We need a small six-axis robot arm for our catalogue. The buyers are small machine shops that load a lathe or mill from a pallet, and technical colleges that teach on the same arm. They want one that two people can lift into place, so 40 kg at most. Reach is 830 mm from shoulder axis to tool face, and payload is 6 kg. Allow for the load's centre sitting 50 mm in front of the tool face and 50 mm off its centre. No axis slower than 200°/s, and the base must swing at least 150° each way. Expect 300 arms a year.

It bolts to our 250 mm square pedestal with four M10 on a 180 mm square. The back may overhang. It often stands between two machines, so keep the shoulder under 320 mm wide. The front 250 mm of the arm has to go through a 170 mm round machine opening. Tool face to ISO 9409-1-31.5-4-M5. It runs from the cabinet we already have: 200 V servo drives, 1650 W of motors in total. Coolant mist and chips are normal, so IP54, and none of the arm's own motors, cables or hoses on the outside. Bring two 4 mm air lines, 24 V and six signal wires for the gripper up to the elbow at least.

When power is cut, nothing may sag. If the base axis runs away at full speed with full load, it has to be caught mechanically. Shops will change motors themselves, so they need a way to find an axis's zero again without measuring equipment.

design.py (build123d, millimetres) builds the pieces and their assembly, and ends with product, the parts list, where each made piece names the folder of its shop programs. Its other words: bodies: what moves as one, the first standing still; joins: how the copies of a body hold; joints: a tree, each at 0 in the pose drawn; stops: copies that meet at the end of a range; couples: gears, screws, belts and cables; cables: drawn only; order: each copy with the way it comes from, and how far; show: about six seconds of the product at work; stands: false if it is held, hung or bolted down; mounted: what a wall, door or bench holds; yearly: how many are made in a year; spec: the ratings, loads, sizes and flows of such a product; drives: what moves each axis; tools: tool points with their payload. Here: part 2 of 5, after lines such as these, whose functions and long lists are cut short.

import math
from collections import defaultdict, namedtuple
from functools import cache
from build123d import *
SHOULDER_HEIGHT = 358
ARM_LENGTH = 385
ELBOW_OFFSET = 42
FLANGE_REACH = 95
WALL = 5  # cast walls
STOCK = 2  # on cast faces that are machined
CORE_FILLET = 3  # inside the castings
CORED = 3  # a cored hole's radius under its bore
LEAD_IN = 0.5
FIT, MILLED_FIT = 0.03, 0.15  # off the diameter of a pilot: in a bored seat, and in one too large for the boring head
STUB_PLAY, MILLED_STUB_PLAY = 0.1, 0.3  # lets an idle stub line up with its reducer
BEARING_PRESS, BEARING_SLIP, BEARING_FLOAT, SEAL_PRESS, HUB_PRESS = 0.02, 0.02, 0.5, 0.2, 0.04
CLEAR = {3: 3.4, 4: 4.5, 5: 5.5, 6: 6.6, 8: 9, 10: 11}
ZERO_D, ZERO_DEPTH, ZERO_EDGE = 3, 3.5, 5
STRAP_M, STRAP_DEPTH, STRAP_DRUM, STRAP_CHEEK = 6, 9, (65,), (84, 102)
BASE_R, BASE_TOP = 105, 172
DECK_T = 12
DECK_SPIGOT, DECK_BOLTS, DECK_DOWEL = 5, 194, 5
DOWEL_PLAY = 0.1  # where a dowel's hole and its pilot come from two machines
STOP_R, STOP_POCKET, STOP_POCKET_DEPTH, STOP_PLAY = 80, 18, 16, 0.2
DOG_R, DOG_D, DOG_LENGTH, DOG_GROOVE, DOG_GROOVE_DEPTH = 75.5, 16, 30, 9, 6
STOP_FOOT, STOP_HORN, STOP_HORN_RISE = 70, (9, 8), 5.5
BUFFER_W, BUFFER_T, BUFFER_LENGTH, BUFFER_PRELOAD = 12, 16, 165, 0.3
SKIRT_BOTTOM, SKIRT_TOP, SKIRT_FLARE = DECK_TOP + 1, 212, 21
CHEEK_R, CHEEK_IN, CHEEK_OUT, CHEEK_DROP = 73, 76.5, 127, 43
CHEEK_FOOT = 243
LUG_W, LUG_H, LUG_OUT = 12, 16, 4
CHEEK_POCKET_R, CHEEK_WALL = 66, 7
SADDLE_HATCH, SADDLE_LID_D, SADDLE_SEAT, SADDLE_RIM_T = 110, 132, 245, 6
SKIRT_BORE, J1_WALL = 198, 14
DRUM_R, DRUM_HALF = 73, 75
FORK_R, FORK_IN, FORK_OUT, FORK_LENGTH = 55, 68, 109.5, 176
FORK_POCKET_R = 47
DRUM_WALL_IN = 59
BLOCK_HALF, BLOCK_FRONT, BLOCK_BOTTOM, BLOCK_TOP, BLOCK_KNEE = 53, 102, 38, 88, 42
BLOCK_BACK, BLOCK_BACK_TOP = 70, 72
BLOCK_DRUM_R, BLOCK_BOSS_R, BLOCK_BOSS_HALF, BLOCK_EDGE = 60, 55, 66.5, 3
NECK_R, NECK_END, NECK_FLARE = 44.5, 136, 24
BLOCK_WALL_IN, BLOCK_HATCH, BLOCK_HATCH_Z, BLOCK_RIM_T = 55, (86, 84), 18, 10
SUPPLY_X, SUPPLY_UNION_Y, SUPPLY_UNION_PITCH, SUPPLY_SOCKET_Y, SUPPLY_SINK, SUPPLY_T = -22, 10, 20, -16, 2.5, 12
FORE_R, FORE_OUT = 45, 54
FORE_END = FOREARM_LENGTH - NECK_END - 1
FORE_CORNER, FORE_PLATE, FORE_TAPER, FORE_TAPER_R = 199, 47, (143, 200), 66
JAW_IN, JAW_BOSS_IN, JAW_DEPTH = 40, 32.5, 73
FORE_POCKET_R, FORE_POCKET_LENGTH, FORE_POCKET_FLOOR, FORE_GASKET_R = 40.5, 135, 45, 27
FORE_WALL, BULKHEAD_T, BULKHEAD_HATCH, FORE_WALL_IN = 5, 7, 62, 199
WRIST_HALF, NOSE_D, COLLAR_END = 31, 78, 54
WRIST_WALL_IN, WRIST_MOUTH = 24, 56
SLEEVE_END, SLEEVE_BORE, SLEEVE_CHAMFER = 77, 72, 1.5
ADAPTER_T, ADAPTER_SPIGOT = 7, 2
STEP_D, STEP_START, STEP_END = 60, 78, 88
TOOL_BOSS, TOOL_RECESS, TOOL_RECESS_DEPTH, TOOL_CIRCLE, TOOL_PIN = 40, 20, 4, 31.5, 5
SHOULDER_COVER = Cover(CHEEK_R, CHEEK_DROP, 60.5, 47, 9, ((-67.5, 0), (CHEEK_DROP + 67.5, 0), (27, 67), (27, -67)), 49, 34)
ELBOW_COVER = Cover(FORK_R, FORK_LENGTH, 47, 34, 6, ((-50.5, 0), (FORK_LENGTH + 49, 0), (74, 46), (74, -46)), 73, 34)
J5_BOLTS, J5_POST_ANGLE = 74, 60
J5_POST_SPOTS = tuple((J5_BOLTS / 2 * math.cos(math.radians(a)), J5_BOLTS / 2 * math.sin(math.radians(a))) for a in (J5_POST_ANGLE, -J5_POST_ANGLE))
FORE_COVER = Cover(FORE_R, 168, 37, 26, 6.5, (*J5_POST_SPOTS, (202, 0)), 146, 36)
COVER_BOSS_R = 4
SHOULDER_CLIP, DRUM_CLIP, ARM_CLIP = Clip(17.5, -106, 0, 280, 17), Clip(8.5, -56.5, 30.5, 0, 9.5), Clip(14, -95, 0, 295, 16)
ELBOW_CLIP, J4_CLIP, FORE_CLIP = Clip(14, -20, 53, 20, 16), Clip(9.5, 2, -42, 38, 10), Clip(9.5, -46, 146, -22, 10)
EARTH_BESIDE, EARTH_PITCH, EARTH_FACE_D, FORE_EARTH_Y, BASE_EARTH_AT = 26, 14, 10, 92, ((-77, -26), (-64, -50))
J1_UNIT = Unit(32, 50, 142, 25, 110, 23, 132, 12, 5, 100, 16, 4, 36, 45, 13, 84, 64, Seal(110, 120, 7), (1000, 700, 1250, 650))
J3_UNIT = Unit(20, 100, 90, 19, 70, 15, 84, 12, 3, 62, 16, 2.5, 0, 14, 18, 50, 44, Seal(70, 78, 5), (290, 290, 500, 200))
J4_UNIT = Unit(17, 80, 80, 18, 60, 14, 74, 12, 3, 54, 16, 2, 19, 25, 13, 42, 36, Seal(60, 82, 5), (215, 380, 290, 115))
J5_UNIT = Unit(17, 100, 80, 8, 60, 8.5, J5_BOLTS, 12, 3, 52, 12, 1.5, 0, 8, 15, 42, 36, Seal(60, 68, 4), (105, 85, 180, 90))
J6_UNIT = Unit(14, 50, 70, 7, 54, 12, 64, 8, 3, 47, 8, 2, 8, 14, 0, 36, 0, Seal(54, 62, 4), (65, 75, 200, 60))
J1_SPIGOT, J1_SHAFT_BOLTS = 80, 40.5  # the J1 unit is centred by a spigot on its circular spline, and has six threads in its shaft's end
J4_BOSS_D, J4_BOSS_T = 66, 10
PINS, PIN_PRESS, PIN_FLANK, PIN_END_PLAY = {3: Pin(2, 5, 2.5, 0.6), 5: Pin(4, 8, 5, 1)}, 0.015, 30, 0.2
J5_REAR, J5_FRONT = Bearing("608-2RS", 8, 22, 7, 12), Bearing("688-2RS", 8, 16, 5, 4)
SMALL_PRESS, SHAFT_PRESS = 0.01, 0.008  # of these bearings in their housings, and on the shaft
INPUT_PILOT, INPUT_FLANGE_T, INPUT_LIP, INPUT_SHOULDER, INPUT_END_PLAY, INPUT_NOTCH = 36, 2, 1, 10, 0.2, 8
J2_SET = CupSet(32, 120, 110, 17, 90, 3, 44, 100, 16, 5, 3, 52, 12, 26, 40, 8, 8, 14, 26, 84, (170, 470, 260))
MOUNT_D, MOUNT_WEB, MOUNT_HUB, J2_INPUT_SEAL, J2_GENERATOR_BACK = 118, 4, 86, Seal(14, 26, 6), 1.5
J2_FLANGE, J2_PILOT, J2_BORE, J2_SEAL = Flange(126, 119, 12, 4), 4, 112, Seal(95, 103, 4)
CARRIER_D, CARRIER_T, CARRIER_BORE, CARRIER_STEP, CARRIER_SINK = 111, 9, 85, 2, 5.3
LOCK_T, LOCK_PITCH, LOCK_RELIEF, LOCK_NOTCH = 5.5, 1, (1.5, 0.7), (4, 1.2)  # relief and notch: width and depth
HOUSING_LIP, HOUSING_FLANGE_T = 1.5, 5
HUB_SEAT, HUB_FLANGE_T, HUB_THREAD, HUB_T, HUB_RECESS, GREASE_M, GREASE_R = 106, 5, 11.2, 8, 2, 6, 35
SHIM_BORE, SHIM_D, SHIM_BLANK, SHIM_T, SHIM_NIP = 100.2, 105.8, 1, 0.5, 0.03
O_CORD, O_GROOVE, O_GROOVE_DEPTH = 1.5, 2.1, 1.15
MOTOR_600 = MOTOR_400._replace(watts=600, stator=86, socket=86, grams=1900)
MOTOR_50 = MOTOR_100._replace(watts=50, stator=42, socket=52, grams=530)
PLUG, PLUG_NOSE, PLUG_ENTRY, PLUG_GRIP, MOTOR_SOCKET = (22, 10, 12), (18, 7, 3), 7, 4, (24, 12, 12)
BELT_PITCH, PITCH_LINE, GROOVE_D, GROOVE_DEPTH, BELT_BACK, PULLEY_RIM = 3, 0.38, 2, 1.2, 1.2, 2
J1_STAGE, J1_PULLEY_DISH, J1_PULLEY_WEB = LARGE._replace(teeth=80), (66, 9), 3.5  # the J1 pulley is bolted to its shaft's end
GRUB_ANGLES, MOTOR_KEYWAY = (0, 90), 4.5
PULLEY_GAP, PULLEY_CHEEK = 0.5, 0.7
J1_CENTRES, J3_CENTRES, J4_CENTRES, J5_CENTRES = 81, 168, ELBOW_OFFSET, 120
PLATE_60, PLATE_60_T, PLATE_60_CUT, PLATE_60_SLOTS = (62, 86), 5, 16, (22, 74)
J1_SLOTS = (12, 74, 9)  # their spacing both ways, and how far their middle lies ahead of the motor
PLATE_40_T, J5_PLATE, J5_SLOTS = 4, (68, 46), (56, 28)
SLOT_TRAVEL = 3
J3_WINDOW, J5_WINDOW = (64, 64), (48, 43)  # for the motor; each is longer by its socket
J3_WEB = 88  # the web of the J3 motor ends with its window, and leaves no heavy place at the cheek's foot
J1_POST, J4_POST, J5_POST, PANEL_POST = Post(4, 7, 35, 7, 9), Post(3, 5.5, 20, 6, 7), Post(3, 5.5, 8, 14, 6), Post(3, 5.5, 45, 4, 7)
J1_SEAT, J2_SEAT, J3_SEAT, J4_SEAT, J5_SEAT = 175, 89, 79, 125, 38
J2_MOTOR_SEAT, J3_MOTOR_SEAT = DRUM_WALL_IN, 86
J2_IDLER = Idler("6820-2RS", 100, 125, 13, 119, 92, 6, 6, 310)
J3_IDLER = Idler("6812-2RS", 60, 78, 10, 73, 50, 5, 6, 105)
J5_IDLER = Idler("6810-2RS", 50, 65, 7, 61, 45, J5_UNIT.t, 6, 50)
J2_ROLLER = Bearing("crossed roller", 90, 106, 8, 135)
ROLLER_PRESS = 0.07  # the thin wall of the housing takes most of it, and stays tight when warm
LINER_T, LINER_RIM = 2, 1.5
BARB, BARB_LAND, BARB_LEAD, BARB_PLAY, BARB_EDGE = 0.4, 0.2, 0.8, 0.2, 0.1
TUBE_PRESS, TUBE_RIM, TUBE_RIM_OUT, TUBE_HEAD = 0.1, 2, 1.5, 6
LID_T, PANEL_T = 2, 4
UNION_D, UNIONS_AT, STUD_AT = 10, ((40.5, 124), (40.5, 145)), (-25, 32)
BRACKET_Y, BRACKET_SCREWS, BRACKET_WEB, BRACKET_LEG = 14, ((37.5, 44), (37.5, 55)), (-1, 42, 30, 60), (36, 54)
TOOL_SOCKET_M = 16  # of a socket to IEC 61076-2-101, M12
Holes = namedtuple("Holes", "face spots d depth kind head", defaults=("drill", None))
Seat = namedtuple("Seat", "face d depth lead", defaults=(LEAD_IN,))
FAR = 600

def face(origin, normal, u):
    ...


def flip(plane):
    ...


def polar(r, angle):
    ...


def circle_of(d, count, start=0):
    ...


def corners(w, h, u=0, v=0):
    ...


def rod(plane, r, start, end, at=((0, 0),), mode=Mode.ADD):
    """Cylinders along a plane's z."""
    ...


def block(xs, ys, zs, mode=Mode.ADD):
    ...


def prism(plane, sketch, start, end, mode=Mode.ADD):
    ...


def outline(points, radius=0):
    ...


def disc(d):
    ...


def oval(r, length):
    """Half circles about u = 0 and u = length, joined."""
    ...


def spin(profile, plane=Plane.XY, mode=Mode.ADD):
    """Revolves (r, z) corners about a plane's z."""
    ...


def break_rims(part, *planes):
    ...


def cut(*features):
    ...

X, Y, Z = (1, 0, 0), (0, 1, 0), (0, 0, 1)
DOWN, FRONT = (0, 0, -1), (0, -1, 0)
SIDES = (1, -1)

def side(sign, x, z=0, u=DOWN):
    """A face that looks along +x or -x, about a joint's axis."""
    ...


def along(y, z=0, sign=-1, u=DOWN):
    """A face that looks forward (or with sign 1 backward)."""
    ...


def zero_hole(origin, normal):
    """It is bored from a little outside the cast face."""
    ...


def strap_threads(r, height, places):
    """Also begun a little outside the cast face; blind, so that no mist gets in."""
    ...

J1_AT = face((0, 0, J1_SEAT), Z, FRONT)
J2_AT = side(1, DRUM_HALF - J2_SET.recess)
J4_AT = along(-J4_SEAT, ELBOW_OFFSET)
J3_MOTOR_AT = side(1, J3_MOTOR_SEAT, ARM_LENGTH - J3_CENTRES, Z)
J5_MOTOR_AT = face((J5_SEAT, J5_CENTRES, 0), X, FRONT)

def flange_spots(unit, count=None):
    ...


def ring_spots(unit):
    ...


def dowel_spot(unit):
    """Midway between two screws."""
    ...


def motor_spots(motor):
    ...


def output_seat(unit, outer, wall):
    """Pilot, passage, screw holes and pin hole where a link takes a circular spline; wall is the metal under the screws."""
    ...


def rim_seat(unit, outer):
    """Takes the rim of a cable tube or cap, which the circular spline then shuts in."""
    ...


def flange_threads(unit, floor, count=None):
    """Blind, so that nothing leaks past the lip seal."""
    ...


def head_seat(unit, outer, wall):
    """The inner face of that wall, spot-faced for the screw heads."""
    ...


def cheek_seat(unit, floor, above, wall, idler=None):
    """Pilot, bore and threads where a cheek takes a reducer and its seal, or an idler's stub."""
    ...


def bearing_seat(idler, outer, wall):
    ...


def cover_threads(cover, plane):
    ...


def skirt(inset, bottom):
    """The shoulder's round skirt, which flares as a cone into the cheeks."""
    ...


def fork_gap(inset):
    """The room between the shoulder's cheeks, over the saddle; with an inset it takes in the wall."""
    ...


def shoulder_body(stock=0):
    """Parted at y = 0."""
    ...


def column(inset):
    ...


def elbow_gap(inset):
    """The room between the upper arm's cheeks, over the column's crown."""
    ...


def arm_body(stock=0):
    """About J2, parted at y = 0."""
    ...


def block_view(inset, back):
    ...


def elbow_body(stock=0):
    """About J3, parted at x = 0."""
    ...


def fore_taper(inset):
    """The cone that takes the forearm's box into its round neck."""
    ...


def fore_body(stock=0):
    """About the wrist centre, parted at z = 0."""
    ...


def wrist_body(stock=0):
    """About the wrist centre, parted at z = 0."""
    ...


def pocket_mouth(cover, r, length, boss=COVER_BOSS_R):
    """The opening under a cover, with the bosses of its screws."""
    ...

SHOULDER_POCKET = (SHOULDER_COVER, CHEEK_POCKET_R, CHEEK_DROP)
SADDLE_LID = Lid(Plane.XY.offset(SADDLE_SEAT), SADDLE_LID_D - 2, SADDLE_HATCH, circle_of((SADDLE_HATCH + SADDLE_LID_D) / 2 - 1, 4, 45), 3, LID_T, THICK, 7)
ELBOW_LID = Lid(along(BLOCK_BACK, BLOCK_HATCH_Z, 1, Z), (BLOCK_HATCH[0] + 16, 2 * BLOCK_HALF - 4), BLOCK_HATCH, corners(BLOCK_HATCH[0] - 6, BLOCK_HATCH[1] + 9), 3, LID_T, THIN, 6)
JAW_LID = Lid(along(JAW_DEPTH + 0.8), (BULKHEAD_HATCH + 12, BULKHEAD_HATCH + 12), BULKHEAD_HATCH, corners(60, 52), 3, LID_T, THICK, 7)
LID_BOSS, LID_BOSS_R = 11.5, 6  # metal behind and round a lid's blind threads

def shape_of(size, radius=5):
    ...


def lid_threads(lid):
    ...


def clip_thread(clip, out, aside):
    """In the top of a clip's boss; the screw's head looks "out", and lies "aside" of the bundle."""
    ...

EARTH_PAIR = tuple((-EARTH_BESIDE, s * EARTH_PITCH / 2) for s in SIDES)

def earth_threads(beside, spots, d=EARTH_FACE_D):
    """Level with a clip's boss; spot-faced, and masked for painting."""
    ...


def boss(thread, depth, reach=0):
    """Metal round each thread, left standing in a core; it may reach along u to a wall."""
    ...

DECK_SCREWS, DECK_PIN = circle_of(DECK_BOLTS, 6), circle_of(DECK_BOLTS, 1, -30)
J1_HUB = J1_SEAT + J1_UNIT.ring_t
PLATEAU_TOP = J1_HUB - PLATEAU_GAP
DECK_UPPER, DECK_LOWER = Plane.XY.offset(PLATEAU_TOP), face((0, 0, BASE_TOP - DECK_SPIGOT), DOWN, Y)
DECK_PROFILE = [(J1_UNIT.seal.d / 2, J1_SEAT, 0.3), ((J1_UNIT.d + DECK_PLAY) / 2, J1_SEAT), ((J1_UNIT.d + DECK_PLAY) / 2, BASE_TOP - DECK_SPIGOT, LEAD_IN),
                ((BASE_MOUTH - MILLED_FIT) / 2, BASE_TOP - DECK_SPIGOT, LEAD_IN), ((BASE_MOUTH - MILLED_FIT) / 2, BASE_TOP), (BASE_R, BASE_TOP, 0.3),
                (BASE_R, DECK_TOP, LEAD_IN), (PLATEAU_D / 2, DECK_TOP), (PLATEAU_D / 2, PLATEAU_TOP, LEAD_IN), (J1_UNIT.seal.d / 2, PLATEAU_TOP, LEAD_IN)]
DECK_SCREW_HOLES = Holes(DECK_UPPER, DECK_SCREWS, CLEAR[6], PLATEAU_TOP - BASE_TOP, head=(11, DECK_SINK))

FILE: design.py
DECK_BOTTOM_CUTS = [flange_threads(J1_UNIT, flip(J1_AT)), Holes(DECK_LOWER, corners(*J1_SLOTS[:2], J1_CENTRES - J1_SLOTS[2]), J1_POST.m, 8.2, "tap"),
                    Holes(face((0, 0, BASE_TOP), DOWN, X), [(x, -y) for x, y in DECK_PIN], DECK_DOWEL + DOWEL_PLAY, 7)]
DECK_ZERO = zero_hole((0, -BASE_R, BASE_TOP + DECK_T / 2), FRONT)


def stop_angle(length):
    """Of a length along the stop's circle."""
    return math.degrees(length / STOP_R)


STOP_SWEEP = stop_angle(STOP_FOOT / 2 + BUFFER_LENGTH - BUFFER_PRELOAD - STOP_POCKET / 2)
STOP_ANGLE = round(180 - math.degrees(math.asin((DOG_D + STOP_HORN[0]) / 2 / DOG_R)), 1)
STOP_FLOOR = face((0, 0, PLATEAU_TOP - STOP_POCKET_DEPTH), Z, (-1, 0, 0))
STOP_FOOT_T = J1_HUB - STOP_PLAY - STOP_FLOOR.origin.Z


def arc_strip(width, start, end):
    """Along the stop's circle, with round ends."""
    with BuildSketch() as strip:
        SlotArc(Edge.make_circle(STOP_R, start_angle=start, end_angle=end), width)
    return strip.sketch


@cache
def make_deck():
    with BuildPart() as part:
        spin(DECK_PROFILE)
        prism(STOP_FLOOR, arc_strip(STOP_POCKET, -STOP_SWEEP, STOP_SWEEP), 0, STOP_POCKET_DEPTH + 1, Mode.SUBTRACT)
        cut(DECK_SCREW_HOLES, *DECK_BOTTOM_CUTS, DECK_ZERO)
    return part.part


# ---------------------------------------------------------------- the J1 stop's block and buffers, about J1
def foot_sector():
    return outline([(0, 0), *(polar(2 * STOP_R, s * stop_angle(STOP_FOOT / 2)) for s in SIDES)])


def stop_foot():
    with BuildSketch() as foot:
        add(arc_strip(STOP_POCKET - 2 * STOP_PLAY, -STOP_SWEEP, STOP_SWEEP))
        add(foot_sector(), mode=Mode.INTERSECT)
        fillet(foot.vertices(), 1)
    return foot.sketch


def stop_horn():
    return outline(corners(*STOP_HORN[::-1], DOG_R), 1)


def make_stop_block():
    """The shoulder's floor keeps it in its pocket."""
    with BuildPart() as part:
        extrude(stop_foot(), STOP_FOOT_T, dir=Z)
        prism(Plane.XY, stop_horn(), STOP_FOOT_T, STOP_FOOT_T + STOP_HORN_RISE)
    return part.part


def buffer_outline():
    """It lies along the pocket's outer wall, where the shoulder's floor holds it down, and has room to bulge inward."""
    with BuildSketch() as strip:
        add(arc_strip(STOP_POCKET - STOP_PLAY, stop_angle(STOP_POCKET), STOP_SWEEP + stop_angle(BUFFER_PRELOAD)))
        Circle(STOP_R + (STOP_POCKET - STOP_PLAY) / 2 - BUFFER_W, mode=Mode.SUBTRACT)
        add(foot_sector(), mode=Mode.SUBTRACT)
        fillet(strip.vertices().sort_by(Axis.X)[-2:], 1)
    return strip.sketch


def make_stop_buffer():
    return flat(buffer_outline(), BUFFER_T)


# ---------------------------------------------------------------- shoulder
SKIRT_FACE, J1_FACE = face((0, 0, SKIRT_BOTTOM), DOWN, FRONT), face((0, 0, J1_HUB), DOWN, FRONT)
SKIRT_RECESS = Seat(SKIRT_FACE, SKIRT_BORE, J1_HUB - SKIRT_BOTTOM)
DOG_CLEAR = 0.5  # of the dog's end, over the floor's underside
DOG_HOLE = Holes(face((0, 0, J1_HUB), DOWN, X), ((DOG_R, 0),), DOG_D, DOG_LENGTH + DOG_CLEAR, "ream")
SHOULDER_BOTTOM_CUTS = [*output_seat(J1_UNIT, J1_FACE, J1_WALL), rim_seat(J1_UNIT, J1_FACE)]
SHOULDER_HEAD_SEAT = head_seat(J1_UNIT, J1_FACE, J1_WALL)
SHOULDER_CLIP_THREAD = clip_thread(SHOULDER_CLIP, (-1, 0, 0), Y)
SHOULDER_EARTH = earth_threads(SHOULDER_CLIP_THREAD, EARTH_PAIR)
J2_SEATS = {1: side(1, HUB_SEAT, SHOULDER_HEIGHT), -1: side(-1, J2_SEAT, SHOULDER_HEIGHT)}
J2_THREADS = {1: flange_threads(J2_FLANGE, J2_SEATS[1])._replace(depth=HUB_THREAD), -1: flange_threads(J2_FLANGE, J2_SEATS[-1], J2_IDLER.count)}
SHOULDER_SIDE_CUTS = {s: [Seat(seat.offset(J2_PILOT), J2_FLANGE.d, J2_PILOT, 0.3), Seat(seat, J2_BORE, abs(seat.origin.X) - CHEEK_IN), J2_THREADS[s],
                          cover_threads(SHOULDER_COVER, side(s, CHEEK_OUT, SHOULDER_HEIGHT))] for s, seat in J2_SEATS.items()}
SHOULDER_JIG_CUTS = [lid_threads(SADDLE_LID), zero_hole((0, -BASE_R - LUG_OUT, SKIRT_BOTTOM + LUG_H / 2), FRONT), zero_hole((-CHEEK_IN - ZERO_EDGE - 1, CHEEK_R, SHOULDER_HEIGHT), Y),
                     strap_threads(CHEEK_R, SHOULDER_HEIGHT, STRAP_CHEEK)]


@cache
def shoulder_room():
    """The floor is as thick as the hub, so that no step stands where the arm's moment goes into J1."""
    floor, outer, inner = J1_HUB + J1_WALL + STOCK, BASE_R - 13, CHEEK_R - 9
    with BuildPart() as hollow:
        spin(skirt(WALL, SKIRT_BOTTOM), face((0, 0, 0), Z, Y))
        prism(Plane.YZ, outline([(-outer, floor), (outer, floor), (inner, CHEEK_FOOT), (inner, CHEEK_FOOT + 55), (-inner, CHEEK_FOOT + 55), (-inner, CHEEK_FOOT)]),
              WALL - CHEEK_OUT, CHEEK_OUT - WALL, Mode.INTERSECT)
        add(fork_gap(CHEEK_WALL), mode=Mode.SUBTRACT)
    with BuildPart() as room:
        add(hollow.part)
        for s, seat in J2_SEATS.items():
            cheek = side(s, 0, SHOULDER_HEIGHT)
            prism(cheek, pocket_mouth(*SHOULDER_POCKET), CHEEK_IN + CHEEK_WALL + 2, CHEEK_OUT + 10)
            rod(cheek, CHEEK_POCKET_R + 1, CHEEK_IN, abs(seat.origin.X) + J2_PILOT, mode=Mode.SUBTRACT)
            rod(cheek, J2_BORE / 2 - CORED, 0, abs(seat.origin.X) + J2_PILOT + 1)
        boss(SHOULDER_CLIP_THREAD, 16)
        boss(SHOULDER_EARTH, 18)
        rod(DOG_HOLE.face, DOG_D / 2 + WALL + 1, -DOG_HOLE.depth - WALL, 0, DOG_HOLE.spots, Mode.SUBTRACT)
        rod(SKIRT_FACE, SKIRT_BORE / 2 - CORED, STOCK - SKIRT_RECESS.depth, 10)
        rod(Plane.XY, J1_UNIT.hole / 2 - CORED, SKIRT_BOTTOM, floor + 1)
        # hatch in the saddle, with a rim and four bosses for its lid
        rod(SADDLE_LID.face, SADDLE_LID_D / 2 + WALL, -SADDLE_RIM_T, 2, mode=Mode.SUBTRACT)
        rod(SADDLE_LID.face, LID_BOSS_R, -LID_BOSS, 0, SADDLE_LID.screws, Mode.SUBTRACT)
        rod(SADDLE_LID.face, SADDLE_HATCH / 2, -LID_BOSS - 1, 0)
        rod(SADDLE_LID.face, SADDLE_LID_D / 2, 0, 10)
    return room.part


@cache
def make_shoulder():
    with BuildPart() as part:
        add(shoulder_body())
        break_rims(part, SKIRT_FACE, *(side(s, CHEEK_OUT) for s in SIDES))
        add(shoulder_room(), mode=Mode.SUBTRACT)
        # groove in which the stop's horn runs
        spin(list(corners(DOG_GROOVE, 2 * DOG_GROOVE_DEPTH, DOG_R)), J1_FACE, Mode.SUBTRACT)
        cut(SKIRT_RECESS, *SHOULDER_BOTTOM_CUTS, DOG_HOLE, SHOULDER_HEAD_SEAT, *SHOULDER_SIDE_CUTS[1], *SHOULDER_SIDE_CUTS[-1], *SHOULDER_JIG_CUTS, SHOULDER_CLIP_THREAD, SHOULDER_EARTH)
    return part.part


# ---------------------------------------------------------------- upper arm
DRUM_FLOOR = J2_AT.offset(-MOUNT_WEB)
J2_WALL, DRUM_WALL = J2_AT.origin.X - J2_MOTOR_SEAT, DRUM_FLOOR.origin.X - DRUM_WALL_IN
DRUM_CUTS = [Seat(side(1, DRUM_HALF), MOUNT_D + 1, J2_SET.recess + MOUNT_WEB), Seat(DRUM_FLOOR, MOUNT_HUB, DRUM_WALL),
             Holes(DRUM_FLOOR, flange_spots(J2_SET), J2_SET.m, DRUM_WALL, "tap through"), Holes(DRUM_FLOOR, (dowel_spot(J2_SET),), J2_SET.m, DRUM_WALL, "ream")]
DRUM_CLIP_THREAD, ARM_CLIP_THREAD = clip_thread(DRUM_CLIP, (-1, 0, 0), Y), clip_thread(ARM_CLIP, (-1, 0, 0), Y)
ARM_EARTH = earth_threads(ARM_CLIP_THREAD, EARTH_PAIR)
ARM_SIDE_CUTS = {s: [*cheek_seat(J3_UNIT, side(s, J3_SEAT, ARM_LENGTH), STOCK + 1, J3_SEAT - FORK_IN, J3_IDLER if s < 0 else None),
                     cover_threads(ELBOW_COVER, side(s, FORK_OUT, ARM_LENGTH))] for s in SIDES}
ARM_SIDE_CUTS[1] += [Holes(J3_MOTOR_AT, corners(*PLATE_60_SLOTS), 4, 8, "tap through")]
ARM_SIDE_CUTS[-1] += bearing_seat(J2_IDLER, side(-1, DRUM_HALF), DRUM_HALF - DRUM_WALL_IN)
ARM_ZEROS = [zero_hole((ZERO_EDGE - DRUM_HALF, DRUM_R, 0), Y), zero_hole((-FORK_IN - ZERO_EDGE - 1, FORK_R, ARM_LENGTH), Y)]
ARM_STRAP = strap_threads(DRUM_R, 0, STRAP_DRUM)


def plate_60_outline(more=0, travel=0):
    u, v, c = PLATE_60[0] / 2 + more + travel / 2, PLATE_60[1] / 2 + more, PLATE_60_CUT
    return outline([(u, v - c), (u - c, v), (c - u, v), (-u, v - c), (-u, c - v), (c - u, -v), (u - c, -v), (u, c - v)], 3 + 4 * more)


def j3_motor_seat():
    return plate_60_outline(1, SLOT_TRAVEL)


@cache
def arm_room():
    with BuildPart() as fork:
        prism(side(1, 0, ARM_LENGTH), oval(FORK_POCKET_R, FORK_LENGTH), -FORK_OUT - 10, FORK_OUT + 10)
        add(elbow_gap(WALL + 1.5), mode=Mode.SUBTRACT)
        for s in SIDES:
            cheek = side(s, 0, ARM_LENGTH)
            rod(cheek, COVER_BOSS_R, FORK_IN, FORK_OUT + 11, ELBOW_COVER.screws, Mode.SUBTRACT)
            rod(cheek, FORK_POCKET_R + 3, FORK_IN, J3_SEAT + STOCK + 1, mode=Mode.SUBTRACT)
            rod(cheek, J3_UNIT.seal.d / 2 - CORED, 0, J3_SEAT + STOCK + 2)
        boss(ARM_CLIP_THREAD, 16)
        boss(ARM_EARTH, 18)
        # web that carries the J3 motor
        prism(J3_MOTOR_AT, outline(corners(J3_WEB, 2 * FORK_R)), -8, STOCK, Mode.SUBTRACT)
        prism(J3_MOTOR_AT, outline(corners(J3_WINDOW[0] + MOTOR_SOCKET[1] + SLOT_TRAVEL, J3_WINDOW[1], -MOTOR_SOCKET[1] / 2), 4), -9, STOCK + 1)
    with BuildPart() as room:
        r, seat, mouth = DRUM_R - WALL, MOUNT_HUB / 2 - CORED, J2_IDLER.shoulder / 2 - CORED
        spin([(0, -DRUM_HALF - 10), (mouth, -DRUM_HALF - 10), (mouth, -DRUM_WALL_IN), (r, -DRUM_WALL_IN, 3), (r, DRUM_WALL_IN, 3), (seat, DRUM_WALL_IN),
              (seat, DRUM_HALF + 10), (0, DRUM_HALF + 10)], side(1, 0))
        add(column(WALL))
        # the boss of the drum's clip stands on a rib as thick as the wall
        boss(DRUM_CLIP_THREAD, 13)
        prism(DRUM_CLIP_THREAD.face, Pos(DRUM_CLIP.reach, 0) * oval(WALL / 2, DRUM_R / 2), -13, 0, Mode.SUBTRACT)
        add(fork.part)
    return room.part


@cache
def make_upper_arm():
    with BuildPart() as part:
        add(arm_body())
        break_rims(part, *(side(s, x) for s in SIDES for x in (DRUM_HALF, FORK_OUT)))
        add(arm_room(), mode=Mode.SUBTRACT)
        prism(J3_MOTOR_AT, j3_motor_seat(), 0, STOCK + 1, Mode.SUBTRACT)
        cut(*DRUM_CUTS, *ARM_SIDE_CUTS[1], *ARM_SIDE_CUTS[-1], DRUM_CLIP_THREAD, ARM_CLIP_THREAD, ARM_EARTH, *ARM_ZEROS, ARM_STRAP)
    return part.part


# ---------------------------------------------------------------- elbow
J3_WALL = BLOCK_BOSS_HALF - J3_UNIT.recess - BLOCK_WALL_IN
ELBOW_HEAD_SEAT = head_seat(J3_UNIT, side(1, BLOCK_BOSS_HALF), J3_WALL)
ELBOW_SIDE_CUTS = {1: output_seat(J3_UNIT, side(1, BLOCK_BOSS_HALF), J3_WALL), -1: bearing_seat(J3_IDLER, side(-1, BLOCK_BOSS_HALF), J3_WALL + J3_UNIT.recess + STOCK)}
NECK_FACE, J4_FLOOR = along(-NECK_END, ELBOW_OFFSET), J4_AT.offset(-J4_UNIT.t)
J4_WALL, J4_PILOT = J4_SEAT - J4_UNIT.t - BLOCK_FRONT + WALL, 6
ELBOW_FRONT_CUTS = [Seat(NECK_FACE, J4_UNIT.seal.d, NECK_END - J4_SEAT + J4_UNIT.t - J4_PILOT), Seat(J4_FLOOR.offset(J4_PILOT), J4_UNIT.d, J4_PILOT),
                    Seat(J4_FLOOR, J4_BOSS_D + 1, J4_WALL, 0), Holes(J4_FLOOR, flange_spots(J4_UNIT), J4_UNIT.m, J4_WALL, "tap through")]
ELBOW_CLIP_THREAD = clip_thread(ELBOW_CLIP, Y, (-1, 0, 0))
ELBOW_EARTH = earth_threads(ELBOW_CLIP_THREAD, ((2 * ELBOW_CLIP.x - ELBOW_CLIP.reach, v) for v in (EARTH_PITCH, 0)))
BRACKET_AT = along(BRACKET_Y, u=X)
BRACKET_THREADS = Holes(along(BRACKET_Y - LID_T, sign=1, u=X), [(x, -z) for x, z in BRACKET_SCREWS], 4, 8, "tap")
ELBOW_BACK_CUTS = [lid_threads(ELBOW_LID), ELBOW_CLIP_THREAD, ELBOW_EARTH]
ELBOW_TOP = Plane.XY.offset(BLOCK_TOP)
SUPPLY_UNIONS = Holes(ELBOW_TOP, tuple((SUPPLY_X + s * SUPPLY_UNION_PITCH / 2, SUPPLY_UNION_Y) for s in SIDES), UNION_D, SUPPLY_T, "tap through", (18, SUPPLY_SINK))
SUPPLY_SOCKET = Holes(ELBOW_TOP, ((SUPPLY_X, SUPPLY_SOCKET_Y),), TOOL_SOCKET_M, SUPPLY_T, "tap through", (22, SUPPLY_SINK))
SUPPLY_MOUTHS = [Seat(face((*spot, BLOCK_TOP), Z, X), *holes.head, 1) for holes in (SUPPLY_UNIONS, SUPPLY_SOCKET) for spot in holes.spots]
ELBOW_ZEROS = [zero_hole((ZERO_EDGE - BLOCK_BOSS_HALF - 1, BLOCK_BOSS_R, 0), Y), zero_hole((0, ZERO_EDGE - NECK_END, BLOCK_TOP), Z)]


@cache
def elbow_room():
    with BuildPart() as room:
        prism(Plane.YZ, block_view(WALL, BLOCK_BACK - BLOCK_RIM_T), WALL - BLOCK_HALF, BLOCK_HALF - WALL)
        fillet(room.edges().filter_by(Axis.X).filter_by(lambda e: math.hypot(e.center().Y, e.center().Z) > BLOCK_DRUM_R and abs(e.center().Y) > BLOCK_KNEE + 10), CORE_FILLET + 1)
        fillet(room.edges().filter_by(Plane.YZ), CORE_FILLET)
        rod(side(1, 0), BLOCK_BOSS_R - WALL, STOCK - BLOCK_WALL_IN, BLOCK_WALL_IN - STOCK)
        rod(side(1, 0), J3_UNIT.hole / 2 - CORED, 0, BLOCK_BOSS_HALF + 10)
        rod(side(-1, 0), J3_IDLER.shoulder / 2 - CORED, 0, BLOCK_BOSS_HALF + 10)
        rod(J4_FLOOR, J4_BOSS_D / 2 - CORED, -J4_WALL - 1, STOCK)
        rod(J4_FLOOR, J4_UNIT.d / 2 - STOCK, STOCK, NECK_END - J4_SEAT + J4_UNIT.t + 10)
        prism(ELBOW_LID.face, shape_of(BLOCK_HATCH), -BLOCK_RIM_T - 1, 10)
        # bosses of the clip, the earth screws and the bracket, on the side walls, and the pad of the tool's supply
        boss(ELBOW_CLIP_THREAD, 13, 20)
        boss(ELBOW_EARTH, 15, -20)
        boss(BRACKET_THREADS, 13, 20)
        rod(ELBOW_TOP, UNION_D + 1, -SUPPLY_T, 0, SUPPLY_UNIONS.spots, Mode.SUBTRACT)
        rod(ELBOW_TOP, TOOL_SOCKET_M - 1, -SUPPLY_T, 0, SUPPLY_SOCKET.spots, Mode.SUBTRACT)
    return room.part


@cache
def make_elbow():
    with BuildPart() as part:
        add(elbow_body())
        break_rims(part, NECK_FACE, ELBOW_LID.face, *(side(s, BLOCK_BOSS_HALF) for s in SIDES))
        add(elbow_room(), mode=Mode.SUBTRACT)
        cut(*ELBOW_SIDE_CUTS[1], *ELBOW_SIDE_CUTS[-1], ELBOW_HEAD_SEAT, *ELBOW_FRONT_CUTS, *ELBOW_BACK_CUTS, BRACKET_THREADS, SUPPLY_UNIONS, SUPPLY_SOCKET, *SUPPLY_MOUTHS, *ELBOW_ZEROS)
    return part.part


# ---------------------------------------------------------------- forearm
FORE_FACE = along(FORE_END, sign=1)
J4_RING_WALL = FORE_END - J4_UNIT.recess - FORE_WALL_IN
FORE_BACK_CUTS = [*output_seat(J4_UNIT, FORE_FACE, J4_RING_WALL), rim_seat(J4_UNIT, FORE_FACE)]
FORE_HEAD_SEAT = head_seat(J4_UNIT, FORE_FACE, J4_RING_WALL)
FORE_CLIP_THREAD = clip_thread(FORE_CLIP, (-1, 0, 0), DOWN)
FORE_EARTH = earth_threads(FORE_CLIP_THREAD, [(FORE_CLIP.reach, FORE_CLIP.y - FORE_EARTH_Y)])
FORE_SIDE_CUTS = {s: [*cheek_seat(J5_UNIT, side(s, J5_SEAT, u=Y), FORE_POCKET_FLOOR - J5_SEAT, J5_SEAT - JAW_BOSS_IN, J5_IDLER if s < 0 else None),
                      cover_threads(FORE_COVER, side(s, FORE_OUT, u=Y))] for s in SIDES}
FORE_SIDE_CUTS[1] += [Holes(J5_MOTOR_AT, corners(*J5_SLOTS), 3, 7, "tap through")]
FORE_JIG_CUTS = [lid_threads(JAW_LID), zero_hole((0, FORE_END - ZERO_EDGE, NECK_R), Z), zero_hole((-(JAW_IN + JAW_BOSS_IN) / 2 - 1, 0, FORE_R), Z)]


def j5_motor_seat():
    return outline(corners(J5_PLATE[0] + SLOT_TRAVEL + 1, J5_PLATE[1] + 2), 5.5)


@cache
def fore_room():
    bulkhead = JAW_DEPTH + BULKHEAD_T
    with BuildPart() as box:
        block((-FORE_PLATE, FORE_PLATE), (bulkhead, FORE_WALL_IN - STOCK), (FORE_WALL - FORE_R, FORE_R - FORE_WALL))
        fillet(box.edges().group_by(Axis.Y)[0] + box.edges().filter_by(Axis.Y), CORE_FILLET)
    with BuildPart() as room:
        spin(fore_taper(WALL), along(0, sign=1, u=X))
        block((-FAR, FAR), (bulkhead, FORE_TAPER[0] - 11), (-FAR, FAR))
        add(box.part, mode=Mode.INTERSECT)
        rod(JAW_LID.face, LID_BOSS_R, -LID_BOSS, 0, JAW_LID.screws, Mode.SUBTRACT)
        # web that carries the J5 motor
        prism(J5_MOTOR_AT, outline(corners(J5_PLATE[0] + 10, 2 * FORE_R)), -7, STOCK, Mode.SUBTRACT)
        prism(J5_MOTOR_AT, outline(corners(J5_WINDOW[0], J5_WINDOW[1] + MOTOR_SOCKET[1], 0, MOTOR_SOCKET[1] / 2), 3), -8, STOCK + 1)
        for s in SIDES:
            prism(side(s, 0, u=Y), oval(FORE_POCKET_R, FORE_POCKET_LENGTH), FORE_POCKET_FLOOR, FORE_OUT + 10)
        boss(FORE_CLIP_THREAD, 13, 10)
        boss(FORE_EARTH, 15, 10)
        rod(side(1, 0), J5_UNIT.seal.d / 2 - CORED, -FORE_OUT, FORE_OUT)
        rod(FORE_FACE, J4_UNIT.hole / 2 - CORED, -20, 10)
        rod(JAW_LID.face, BULKHEAD_HATCH / 2, -BULKHEAD_T, 0)
        prism(JAW_LID.face, outline(corners(BULKHEAD_HATCH + 14, BULKHEAD_HATCH + 14), 6), 0, 6)
    return room.part


@cache
def make_forearm():
    with BuildPart() as part:
        add(fore_body())
        break_rims(part, FORE_FACE, *(side(s, FORE_OUT) for s in SIDES))
        add(fore_room(), mode=Mode.SUBTRACT)
        prism(J5_MOTOR_AT, j5_motor_seat(), 0, FORE_POCKET_FLOOR - J5_SEAT + 1, Mode.SUBTRACT)
        cut(*FORE_BACK_CUTS, FORE_HEAD_SEAT, *FORE_SIDE_CUTS[1], *FORE_SIDE_CUTS[-1], *FORE_JIG_CUTS, FORE_CLIP_THREAD, FORE_EARTH)
    return part.part


# ---------------------------------------------------------------- wrist
J5_WALL = WRIST_HALF - J5_UNIT.recess - WRIST_WALL_IN
WRIST_HEAD_SEAT = head_seat(J5_UNIT, side(1, WRIST_HALF, u=Y), J5_WALL)
COLLAR_FACE = along(-COLLAR_END)
COLLAR_THREAD = 6.7  # its drilled holes stop short of the reliefs for the jaws
WRIST_RELIEF = {s: Seat(side(s, NOSE_D / 2), 2 * FORE_R + 3, NOSE_D / 2 - WRIST_HALF, 0) for s in SIDES}
WRIST_SIDE_CUTS = {1: [*output_seat(J5_UNIT, side(1, WRIST_HALF, u=Y), J5_WALL), rim_seat(J5_UNIT, side(1, WRIST_HALF))],
                   -1: bearing_seat(J5_IDLER, side(-1, WRIST_HALF), WRIST_HALF - WRIST_WALL_IN + STOCK)}
WRIST_FRONT_CUTS = [Seat(COLLAR_FACE, WRIST_MOUTH, 4), Holes(COLLAR_FACE, flange_spots(J6_UNIT), J6_UNIT.m, COLLAR_THREAD, "tap")]
WRIST_ZEROS = [zero_hole((ZERO_EDGE - WRIST_HALF, 0, FORE_R), Z), zero_hole((0, ZERO_EDGE - COLLAR_END, NOSE_D / 2), Z)]


@cache
def wrist_room():
    half = WRIST_WALL_IN - 1.5
    with BuildPart() as room:
        rod(side(1, 0), FORE_R - WALL, -half, WRIST_WALL_IN - STOCK)
        fillet(room.edges().filter_by(GeomType.CIRCLE), CORE_FILLET)
        prism(COLLAR_FACE, outline(corners(2 * half, 2 * half), 9), -COLLAR_END / 2, 10)
        rod(side(1, 0), J5_UNIT.hole / 2 - CORED, 0, WRIST_HALF + 12)
        rod(side(-1, 0), J5_IDLER.shoulder / 2 - CORED, 0, WRIST_HALF + 12)
    return room.part

@cache
def make_wrist():
    with BuildPart() as part:
        add(wrist_body())
        add(wrist_room(), mode=Mode.SUBTRACT)
        cut(*WRIST_RELIEF.values(), *WRIST_SIDE_CUTS[1], *WRIST_SIDE_CUTS[-1], WRIST_HEAD_SEAT, *WRIST_FRONT_CUTS, *WRIST_ZEROS)
    return part.part


# ---------------------------------------------------------------- wrist nose; z runs from the wrist centre to the tool
ADAPTER_END = COLLAR_END + ADAPTER_T
ADAPTER_PROFILE = [(MOTOR_50.pilot / 2, COLLAR_END - ADAPTER_SPIGOT, LEAD_IN), ((WRIST_MOUTH - FIT) / 2, COLLAR_END - ADAPTER_SPIGOT, LEAD_IN), ((WRIST_MOUTH - FIT) / 2, COLLAR_END),
                   ((SLEEVE_BORE - FIT) / 2, COLLAR_END, 0.3), ((SLEEVE_BORE - FIT) / 2, ADAPTER_END, LEAD_IN), (MOTOR_50.pilot / 2, ADAPTER_END, LEAD_IN)]
ADAPTER_CUTS = [Holes(Plane.XY.offset(ADAPTER_END), flange_spots(J6_UNIT), CLEAR[3], ADAPTER_T),
                Holes(Plane.XY.offset(ADAPTER_END), circle_of(MOTOR_50.bolts, 2, 135), MOTOR_50.m, ADAPTER_T + ADAPTER_SPIGOT, "tap through")]
SLEEVE_LIP = SLEEVE_END - J6_UNIT.seal.width - 1
SLEEVE_PROFILE = [(SLEEVE_BORE / 2, COLLAR_END, LEAD_IN), (NOSE_D / 2, COLLAR_END, 0.3), (NOSE_D / 2, SLEEVE_END, SLEEVE_CHAMFER),
                  (J6_UNIT.seal.d / 2, SLEEVE_END, 0.3), (J6_UNIT.seal.d / 2, SLEEVE_LIP, 0.3), (SLEEVE_BORE / 2, SLEEVE_LIP)]


def radial(r, angle, z):
    return face((*polar(r, angle), z), (*polar(1, angle), 0), Z)


SLEEVE_CUTS = [Holes(radial(NOSE_D / 2, angle, COLLAR_END + ADAPTER_T / 2), ((0, 0),), 3, 3.5, "tap through") for angle in (60, 180, 300)]
RING_END = ADAPTER_END + J6_UNIT.t + J6_UNIT.ring_t
FLANGE_PROFILE = [(0, RING_END), (J6_UNIT.ring_d / 2, RING_END), (J6_UNIT.ring_d / 2, STEP_START, LEAD_IN), (STEP_D / 2, STEP_START, LEAD_IN), (STEP_D / 2, STEP_END, 1),
                  (TOOL_BOSS / 2, STEP_END), (TOOL_BOSS / 2, FLANGE_REACH, LEAD_IN), (TOOL_RECESS / 2, FLANGE_REACH, LEAD_IN),
                  (TOOL_RECESS / 2, FLANGE_REACH - TOOL_RECESS_DEPTH), (0, FLANGE_REACH - TOOL_RECESS_DEPTH)]
TOOL_FACE, STEP_FACE, FLANGE_SINK = Plane.XY.offset(FLANGE_REACH), Plane.XY.offset(STEP_END), 3.5
FLANGE_CUTS = [Holes(TOOL_FACE, circle_of(TOOL_CIRCLE, 4, 45), 5, 8, "tap"), Holes(TOOL_FACE, circle_of(TOOL_CIRCLE, 1, 180), TOOL_PIN, 6, "ream"),
               Holes(STEP_FACE, ring_spots(J6_UNIT), CLEAR[3], STEP_END - RING_END, head=(6, FLANGE_SINK)),
               Holes(STEP_FACE, (dowel_spot(J6_UNIT),), PINS[J6_UNIT.m].shank, STEP_END - RING_END, "ream")]
FLANGE_ZERO = zero_hole((-STEP_D / 2, 0, STEP_END - ZERO_EDGE), (-1, 0, 0))


def turned(profile, cuts=()):
    with BuildPart() as part:
        spin(profile)
        cut(*cuts)
    return part.part


def make_wrist_adapter():
    return turned(ADAPTER_PROFILE, ADAPTER_CUTS)


def make_nose_sleeve():
    return turned(SLEEVE_PROFILE, SLEEVE_CUTS)


def make_tool_flange():
    return turned(FLANGE_PROFILE, [*FLANGE_CUTS, FLANGE_ZERO])


# ---------------------------------------------------------------- the turned pieces of J2; z as for its cup set
MOUNT_PILOT, MOUNT_SEAL = MOTOR_600.pilot_t + 0.2 - J2_WALL, -J2_GENERATOR_BACK - 2
MOUNT_PROFILE = [(MOTOR_600.pilot / 2, -J2_WALL, LEAD_IN), ((MOUNT_HUB + HUB_PRESS) / 2, -J2_WALL, LEAD_IN), ((MOUNT_HUB + HUB_PRESS) / 2, -MOUNT_WEB), (MOUNT_D / 2, -MOUNT_WEB, 0.3),
                 (MOUNT_D / 2, J2_SET.recess, 0.3), (J2_SET.d / 2, J2_SET.recess, LEAD_IN), (J2_SET.d / 2, 0), (J2_SET.shaft / 2 + 2, 0), (J2_SET.shaft / 2 + 2, MOUNT_SEAL + 1.5),
                 (J2_INPUT_SEAL.d / 2 - 3, MOUNT_SEAL + 1.5), (J2_INPUT_SEAL.d / 2 - 3, MOUNT_SEAL), (J2_INPUT_SEAL.d / 2, MOUNT_SEAL), (J2_INPUT_SEAL.d / 2, MOUNT_PILOT, 0.3),
                 (MOTOR_600.pilot / 2, MOUNT_PILOT)]
MOUNT_CUTS = [Holes(Plane.XY, flange_spots(J2_SET), CLEAR[J2_SET.m], MOUNT_WEB), Holes(Plane.XY, (dowel_spot(J2_SET),), J2_SET.m + DOWEL_PLAY, MOUNT_WEB),
              Holes(flip(Plane.XY.offset(-J2_WALL)), motor_spots(MOTOR_600), MOTOR_600.m, 8.3, "tap")]
ROLLER_START = J2_SET.t + CARRIER_T + CARRIER_STEP
ROLLER_END, HUB_FLOOR, HUB_END = ROLLER_START + J2_ROLLER.width, J2_SET.length - HUB_RECESS, J2_SET.length + HUB_T
CARRIER_FACE, JOURNAL_R, LOCK_END = Plane.XY.offset(ROLLER_START), (J2_ROLLER.bore + BEARING_PRESS) / 2, ROLLER_END + LOCK_T
LOCK_THREAD = (J2_ROLLER.bore, LOCK_PITCH, LOCK_T - 0.5)  # diameter, pitch and length; its relief runs on under the bearing
CARRIER_PROFILE = [(J2_SET.pilot_d / 2, J2_SET.t, LEAD_IN), (CARRIER_D / 2, J2_SET.t, 0.3), (CARRIER_D / 2, J2_SET.t + CARRIER_T), (JOURNAL_R + 2.5, J2_SET.t + CARRIER_T), (JOURNAL_R + 2.5, ROLLER_START),
                   (JOURNAL_R, ROLLER_START), (JOURNAL_R, ROLLER_END - LEAD_IN), (J2_ROLLER.bore / 2, ROLLER_END), (J2_ROLLER.bore / 2, LOCK_END, LEAD_IN), (CARRIER_BORE / 2, LOCK_END, 0.3),
                   (CARRIER_BORE / 2, J2_SET.t + J2_SET.pilot_t + 0.2), (J2_SET.pilot_d / 2, J2_SET.t + J2_SET.pilot_t + 0.2)]
CARRIER_CUTS = [Holes(CARRIER_FACE, flange_spots(J2_SET), CLEAR[J2_SET.m], CARRIER_T + CARRIER_STEP, head=(9, CARRIER_SINK + CARRIER_STEP))]
HOUSING_FLANGE, HOUSING_R, FLANGE_R = HUB_SEAT - J2_AT.origin.X, (J2_ROLLER.d - ROLLER_PRESS) / 2, J2_FLANGE.d / 2 - 0.2
HUB_FLANGE, HUB_NOSE = HOUSING_FLANGE + HOUSING_FLANGE_T, ROLLER_END + SHIM_T - SHIM_NIP
HOUSING_PROFILE = [(HOUSING_R - 1.5, ROLLER_START - HOUSING_LIP), ((J2_BORE - MILLED_FIT) / 2, ROLLER_START - HOUSING_LIP, LEAD_IN), ((J2_BORE - MILLED_FIT) / 2, HOUSING_FLANGE),
                   (FLANGE_R, HOUSING_FLANGE, LEAD_IN), (FLANGE_R, HUB_FLANGE, 0.3), (HOUSING_R, HUB_FLANGE, LEAD_IN), (HOUSING_R, ROLLER_START), (HOUSING_R - 1.5, ROLLER_START)]
HOUSING_CUTS = [Holes(Plane.XY.offset(HUB_FLANGE), flange_spots(J2_FLANGE), CLEAR[J2_FLANGE.m], HOUSING_FLANGE_T)]
HUB_PROFILE = [(J2_SEAL.d / 2, HUB_NOSE, 0.3), (HOUSING_R - FIT / 2, HUB_NOSE, 0.3), (HOUSING_R - FIT / 2, HUB_FLANGE), (FLANGE_R, HUB_FLANGE, 0.3), (FLANGE_R, HUB_FLANGE + HUB_FLANGE_T, 0.3),
               (J2_SET.d / 2, HUB_FLANGE + HUB_FLANGE_T), (J2_SET.d / 2, HUB_END, 4), (0, HUB_END), (0, J2_SET.length), (J2_SET.boss_d / 2, J2_SET.length),
               (J2_SET.boss_d / 2, HUB_FLOOR, LEAD_IN), (J2_SEAL.d / 2, HUB_FLOOR)]
BOSS_SPOTS = circle_of(J2_SET.boss_bolts, J2_SET.boss_count)
# Grease goes into the cup by the middle plug and drains by the lower one; the breather is at the top
GREASE_PLUGS, GREASE_VENT = ((0, 0), (GREASE_R, 0)), ((-GREASE_R, 0),)
HUB_CUTS = [Holes(Plane.XY.offset(HUB_FLANGE + HUB_FLANGE_T), flange_spots(J2_FLANGE), CLEAR[J2_FLANGE.m], HUB_FLANGE_T), Holes(Plane.XY.offset(HUB_END), BOSS_SPOTS, CLEAR[J2_SET.boss_m], HUB_T),
            Holes(Plane.XY.offset(HUB_END), GREASE_PLUGS + GREASE_VENT, GREASE_M, HUB_END - HUB_FLOOR, "tap through")]


def o_ring_radius(unit):
    return (unit.o_ring + O_CORD) / 2


def make_j2_adapter():
    """Pressed into the drum. It carries the motor on one side and the circular spline on the other, with a shaft seal and an O-ring between them."""
    with BuildPart() as part:
        spin(MOUNT_PROFILE)
        spin(list(corners(O_GROOVE, 2 * O_GROOVE_DEPTH, o_ring_radius(J2_SET))), mode=Mode.SUBTRACT)
        cut(*MOUNT_CUTS)
    return part.part


def make_j2_carrier():
    """Clamps the circular spline to the drum, and is the roller bearing's journal."""
    width, depth = LOCK_RELIEF
    with BuildPart() as part:
        spin(CARRIER_PROFILE)
        spin(list(corners(2 * depth, width, J2_ROLLER.bore / 2, LOCK_END - LOCK_THREAD[2] - width / 2)), mode=Mode.SUBTRACT)
        cut(*CARRIER_CUTS)
    return part.part


def lock_profile(bore=J2_ROLLER.bore, lead=0):
    return [(bore / 2, ROLLER_END, lead), (J2_SEAL.shaft / 2, ROLLER_END, 0.3), (J2_SEAL.shaft / 2, LOCK_END, LEAD_IN), (bore / 2, LOCK_END, lead)]


def make_j2_lock_ring():
    """Clamps the roller bearing's inner ring, and is the lip seal's track; it has four notches for a spanner."""
    with BuildPart() as part:
        spin(lock_profile())
        with Locations((0, 0, LOCK_END)), PolarLocations(J2_SEAL.shaft / 2, 4):
            Box(10, LOCK_NOTCH[0], 2 * LOCK_NOTCH[1], mode=Mode.SUBTRACT)
    return part.part


def make_j2_housing():
    """Holds the roller bearing's outer ring in the cheek, against a lip."""
    return turned(HOUSING_PROFILE, HOUSING_CUTS)


def make_j2_hub():
    """Holds the flexspline, clamps the roller bearing's outer ring in its housing, and shuts the grease in."""
    return turned(HUB_PROFILE, HUB_CUTS)


def j2_shim():
    return pierced(disc(SHIM_D), (((0, 0),), SHIM_BORE)), SHIM_T, []


# ---------------------------------------------------------------- housing and cap of the J5 input; z as for its unit
INPUT_BACK = -J5_UNIT.t - INPUT_FLANGE_T
J5_REAR_Z, J5_FRONT_Z = INPUT_BACK + INPUT_LIP, J5_UNIT.ring_t + 1
J5_REAR_END, J5_FRONT_END = J5_REAR_Z + J5_REAR.width, J5_FRONT_Z + J5_FRONT.width
INPUT_PROFILE = [(J5_REAR.d / 2 - 1.5, INPUT_BACK), (J5_UNIT.d / 2 - 0.2, INPUT_BACK, 0.3), (J5_UNIT.d / 2 - 0.2, -J5_UNIT.t, 0.3), ((INPUT_PILOT - FIT) / 2, -J5_UNIT.t),
                 ((INPUT_PILOT - FIT) / 2, J5_REAR_END, LEAD_IN), ((J5_REAR.d - SMALL_PRESS) / 2, J5_REAR_END, 0.3), ((J5_REAR.d - SMALL_PRESS) / 2, J5_REAR_Z), (J5_REAR.d / 2 - 1.5, J5_REAR_Z)]
INPUT_FACE = flip(Plane.XY.offset(INPUT_BACK))
CAP_RIM, CAP_HEAD = J5_UNIT.hole / 2 + TUBE_RIM_OUT, (J5_UNIT.hole + HUB_PRESS) / 2
CAP_PROFILE = [((J5_FRONT.d - SMALL_PRESS) / 2, J5_UNIT.ring_t, 0.3), (CAP_RIM, J5_UNIT.ring_t, 0.3), (CAP_RIM, J5_UNIT.ring_t + TUBE_RIM), (CAP_HEAD, J5_UNIT.ring_t + TUBE_RIM),
               (CAP_HEAD, J5_FRONT_END + 1.5, LEAD_IN), (0, J5_FRONT_END + 1.5), (0, J5_FRONT_END + 0.5), (J5_FRONT.d / 2 - 1.2, J5_FRONT_END + 0.5), (J5_FRONT.d / 2 - 1.2, J5_FRONT_END),
               ((J5_FRONT.d - SMALL_PRESS) / 2, J5_FRONT_END)]


def clear_of(posts, spots):
    return tuple(spot for spot in spots if all(math.dist(spot, post) > 1 for post in posts))


INPUT_CUTS = [Holes(INPUT_FACE, clear_of(J5_POST_SPOTS, flange_spots(J5_UNIT)), CLEAR[J5_UNIT.m], INPUT_FLANGE_T)]


def make_j5_input_housing():
    """Shuts the flexspline, and carries the bearing that takes the belt's pull; it is notched round the cover's two posts."""
    with BuildPart() as part:
        spin(INPUT_PROFILE)
        for s in SIDES:
            prism(INPUT_FACE, Rot(0, 0, s * J5_POST_ANGLE) * Pos(J5_BOLTS / 2, 0) * oval(INPUT_NOTCH / 2, INPUT_NOTCH), -INPUT_FLANGE_T, 0, Mode.SUBTRACT)
        cut(*INPUT_CUTS)
    return part.part


def make_j5_input_cap():
    """Pressed into the wrist, with its rim shut in under the circular spline."""
    return turned(CAP_PROFILE)


# ---------------------------------------------------------------- stubs, liners and tubes
J2_STUB = (J2_FLANGE, J2_IDLER, J2_SEAT - DRUM_HALF)
J3_STUB = (J3_UNIT, J3_IDLER, J3_SEAT - BLOCK_BOSS_HALF)
J5_STUB = (J5_UNIT, J5_IDLER, J5_SEAT - WRIST_HALF)


def stub_profile(unit, idler, reach):
    """At J3 and J5 the bearing's inner ring floats, and the reducer alone locates the link along its axis.
    At J2 the inner ring is tight, and a shim on the stub's shoulder preloads it against the clamped roller bearing."""
    fit, gap, play = (BEARING_PRESS, SHIM_T - SHIM_NIP, MILLED_STUB_PLAY) if idler is J2_IDLER else (-BEARING_SLIP, BEARING_FLOAT, STUB_PLAY)
    bore, journal, pilot, shoulder, end = idler.hole / 2, (idler.bore + fit) / 2, (unit.d - play) / 2, reach - gap, reach + idler.width
    return [(bore, -idler.flange, LEAD_IN), (pilot, -idler.flange, LEAD_IN), (pilot, 0, LEAD_IN), (journal + 2, 0), (journal + 2, shoulder, 0.3),
            (journal, shoulder), (journal, end, LEAD_IN), (bore, end, BARB_EDGE)]


def liner_profile(unit, idler, reach):
    """Pressed into a stub up to its rim, where its barb snaps behind the stub's other end; the cables slide on it."""
    outside, bore, rim, ledge = (idler.hole + TUBE_PRESS) / 2, idler.hole / 2 - LINER_T, -idler.flange - LINER_RIM, reach + idler.width + BARB_PLAY
    crest, end = outside + BARB, ledge + BARB_LAND + BARB_LEAD
    return [(bore, rim, 1), (outside + LINER_T, rim, 0.3), (outside + LINER_T, -idler.flange), (outside, -idler.flange),
            (outside, ledge), (crest, ledge), (crest, ledge + BARB_LAND), (outside, end), (bore, end, 1)]


def make_liner(stub):
    return turned(liner_profile(*stub))


def stub_cuts(unit, idler, reach):
    return [Holes(face((0, 0, -idler.flange), DOWN, X), flange_spots(unit, idler.count), CLEAR[unit.m], idler.flange)]


def make_stub(stub):
    return turned(stub_profile(*stub), stub_cuts(*stub))


def tube_profile(unit, tube):
    """z = 0 at the circular spline's face. The head is pressed into the link, and the rim lies shut in between the two."""
    outside, bore, length = tube
    head, rim, end = (unit.hole + TUBE_PRESS) / 2, unit.hole / 2 + TUBE_RIM_OUT, -TUBE_RIM - TUBE_HEAD
    return [(bore / 2, end, 1.5), (head, end, LEAD_IN), (head, -TUBE_RIM), (rim, -TUBE_RIM), (rim, -0.2, 0.3),
            (outside / 2, -0.2), (outside / 2, length, 0.3), (bore / 2, length, 0.6)]


def make_cable_tube(unit, tube):
    return turned(tube_profile(unit, tube))


# ---------------------------------------------------------------- pulleys and motor plates
def tip_radius(stage):
    return stage.teeth * BELT_PITCH / (2 * math.pi) - PITCH_LINE


def groove_radius(stage):
    return tip_radius(stage) - GROOVE_DEPTH + GROOVE_D / 2


def hub_radius(stage):
    return math.ceil(tip_radius(stage) + PULLEY_RIM)


def cut_teeth(stage, start):
    with BuildSketch(Plane.XY.offset(start)) as grooves:
        with PolarLocations(groove_radius(stage), stage.teeth):
            add(oval(GROOVE_D / 2, GROOVE_D / 2))
    extrude(grooves.sketch, stage.face, mode=Mode.SUBTRACT)


def pulley_profile(stage, bore):
    top = stage.hub + stage.face
    return [(bore / 2, 0, LEAD_IN), (hub_radius(stage), 0, 0.3), (hub_radius(stage), stage.hub, 0.3), (tip_radius(stage), stage.hub), (tip_radius(stage), top), (bore / 2, top, 0.3)]


def key_top(stage, bore):
    return bore / 2 + stage.key.w - stage.key.shaft


def cut_hub_keyway(stage, bore):
    block((0, bore / 2 + stage.key.hub), (-stage.key.w / 2, stage.key.w / 2), (-FAR, FAR), Mode.SUBTRACT)


def pulley_cuts(stage, bore):
    """The set screws' threads; in a thick hub they lie under a wider hole."""
    outer, z = hub_radius(stage), stage.hub / 2
    start = min(outer, math.ceil(key_top(stage, bore) + stage.grub))
    threads = [Holes(radial(start, angle, z), ((0, 0),), stage.m, start - bore / 2 + 1, "tap through") for angle in GRUB_ANGLES]
    return threads, [Holes(radial(outer, angle, z), ((0, 0),), stage.m + 0.2, outer - start) for angle in GRUB_ANGLES if start < outer]


def make_pulley(stage, bore):
    """On a reducer's input; the hub is one flange, and the motor's pulley has two."""
    threads, mouths = pulley_cuts(stage, bore)
    with BuildPart() as part:
        spin(pulley_profile(stage, bore))
        cut_teeth(stage, stage.hub)
        cut_hub_keyway(stage, bore)
        cut(*threads, *mouths)
    return part.part


J1_SHAFT_END, J1_SHAFT_SPOTS = J1_UNIT.tail - PULLEY_GAP, circle_of(J1_SHAFT_BOLTS, 6)
J1_PULLEY_END = J1_SHAFT_END + J1_PULLEY_WEB
J1_PULLEY_PROFILE = [(J1_PULLEY_DISH[0] / 2, 0, 0.3), (hub_radius(J1_STAGE), 0, 0.3), (hub_radius(J1_STAGE), J1_STAGE.hub, 0.3), (tip_radius(J1_STAGE), J1_STAGE.hub),
                     (tip_radius(J1_STAGE), J1_PULLEY_END), (J1_UNIT.bore / 2 - 1, J1_PULLEY_END, 0.3), (J1_UNIT.bore / 2 - 1, J1_SHAFT_END), (J1_UNIT.shaft / 2, J1_SHAFT_END),
                     (J1_UNIT.shaft / 2, J1_PULLEY_DISH[1], LEAD_IN), (J1_PULLEY_DISH[0] / 2, J1_PULLEY_DISH[1])]
J1_PULLEY_HOLES = Holes(Plane.XY.offset(J1_PULLEY_END), J1_SHAFT_SPOTS, CLEAR[3], J1_PULLEY_WEB)


def make_j1_pulley():
    """Centred on the hollow shaft, and held to its end by six screws."""
    with BuildPart() as part:
        spin(J1_PULLEY_PROFILE)
        cut_teeth(J1_STAGE, J1_STAGE.hub)
        cut(J1_PULLEY_HOLES)
    return part.part
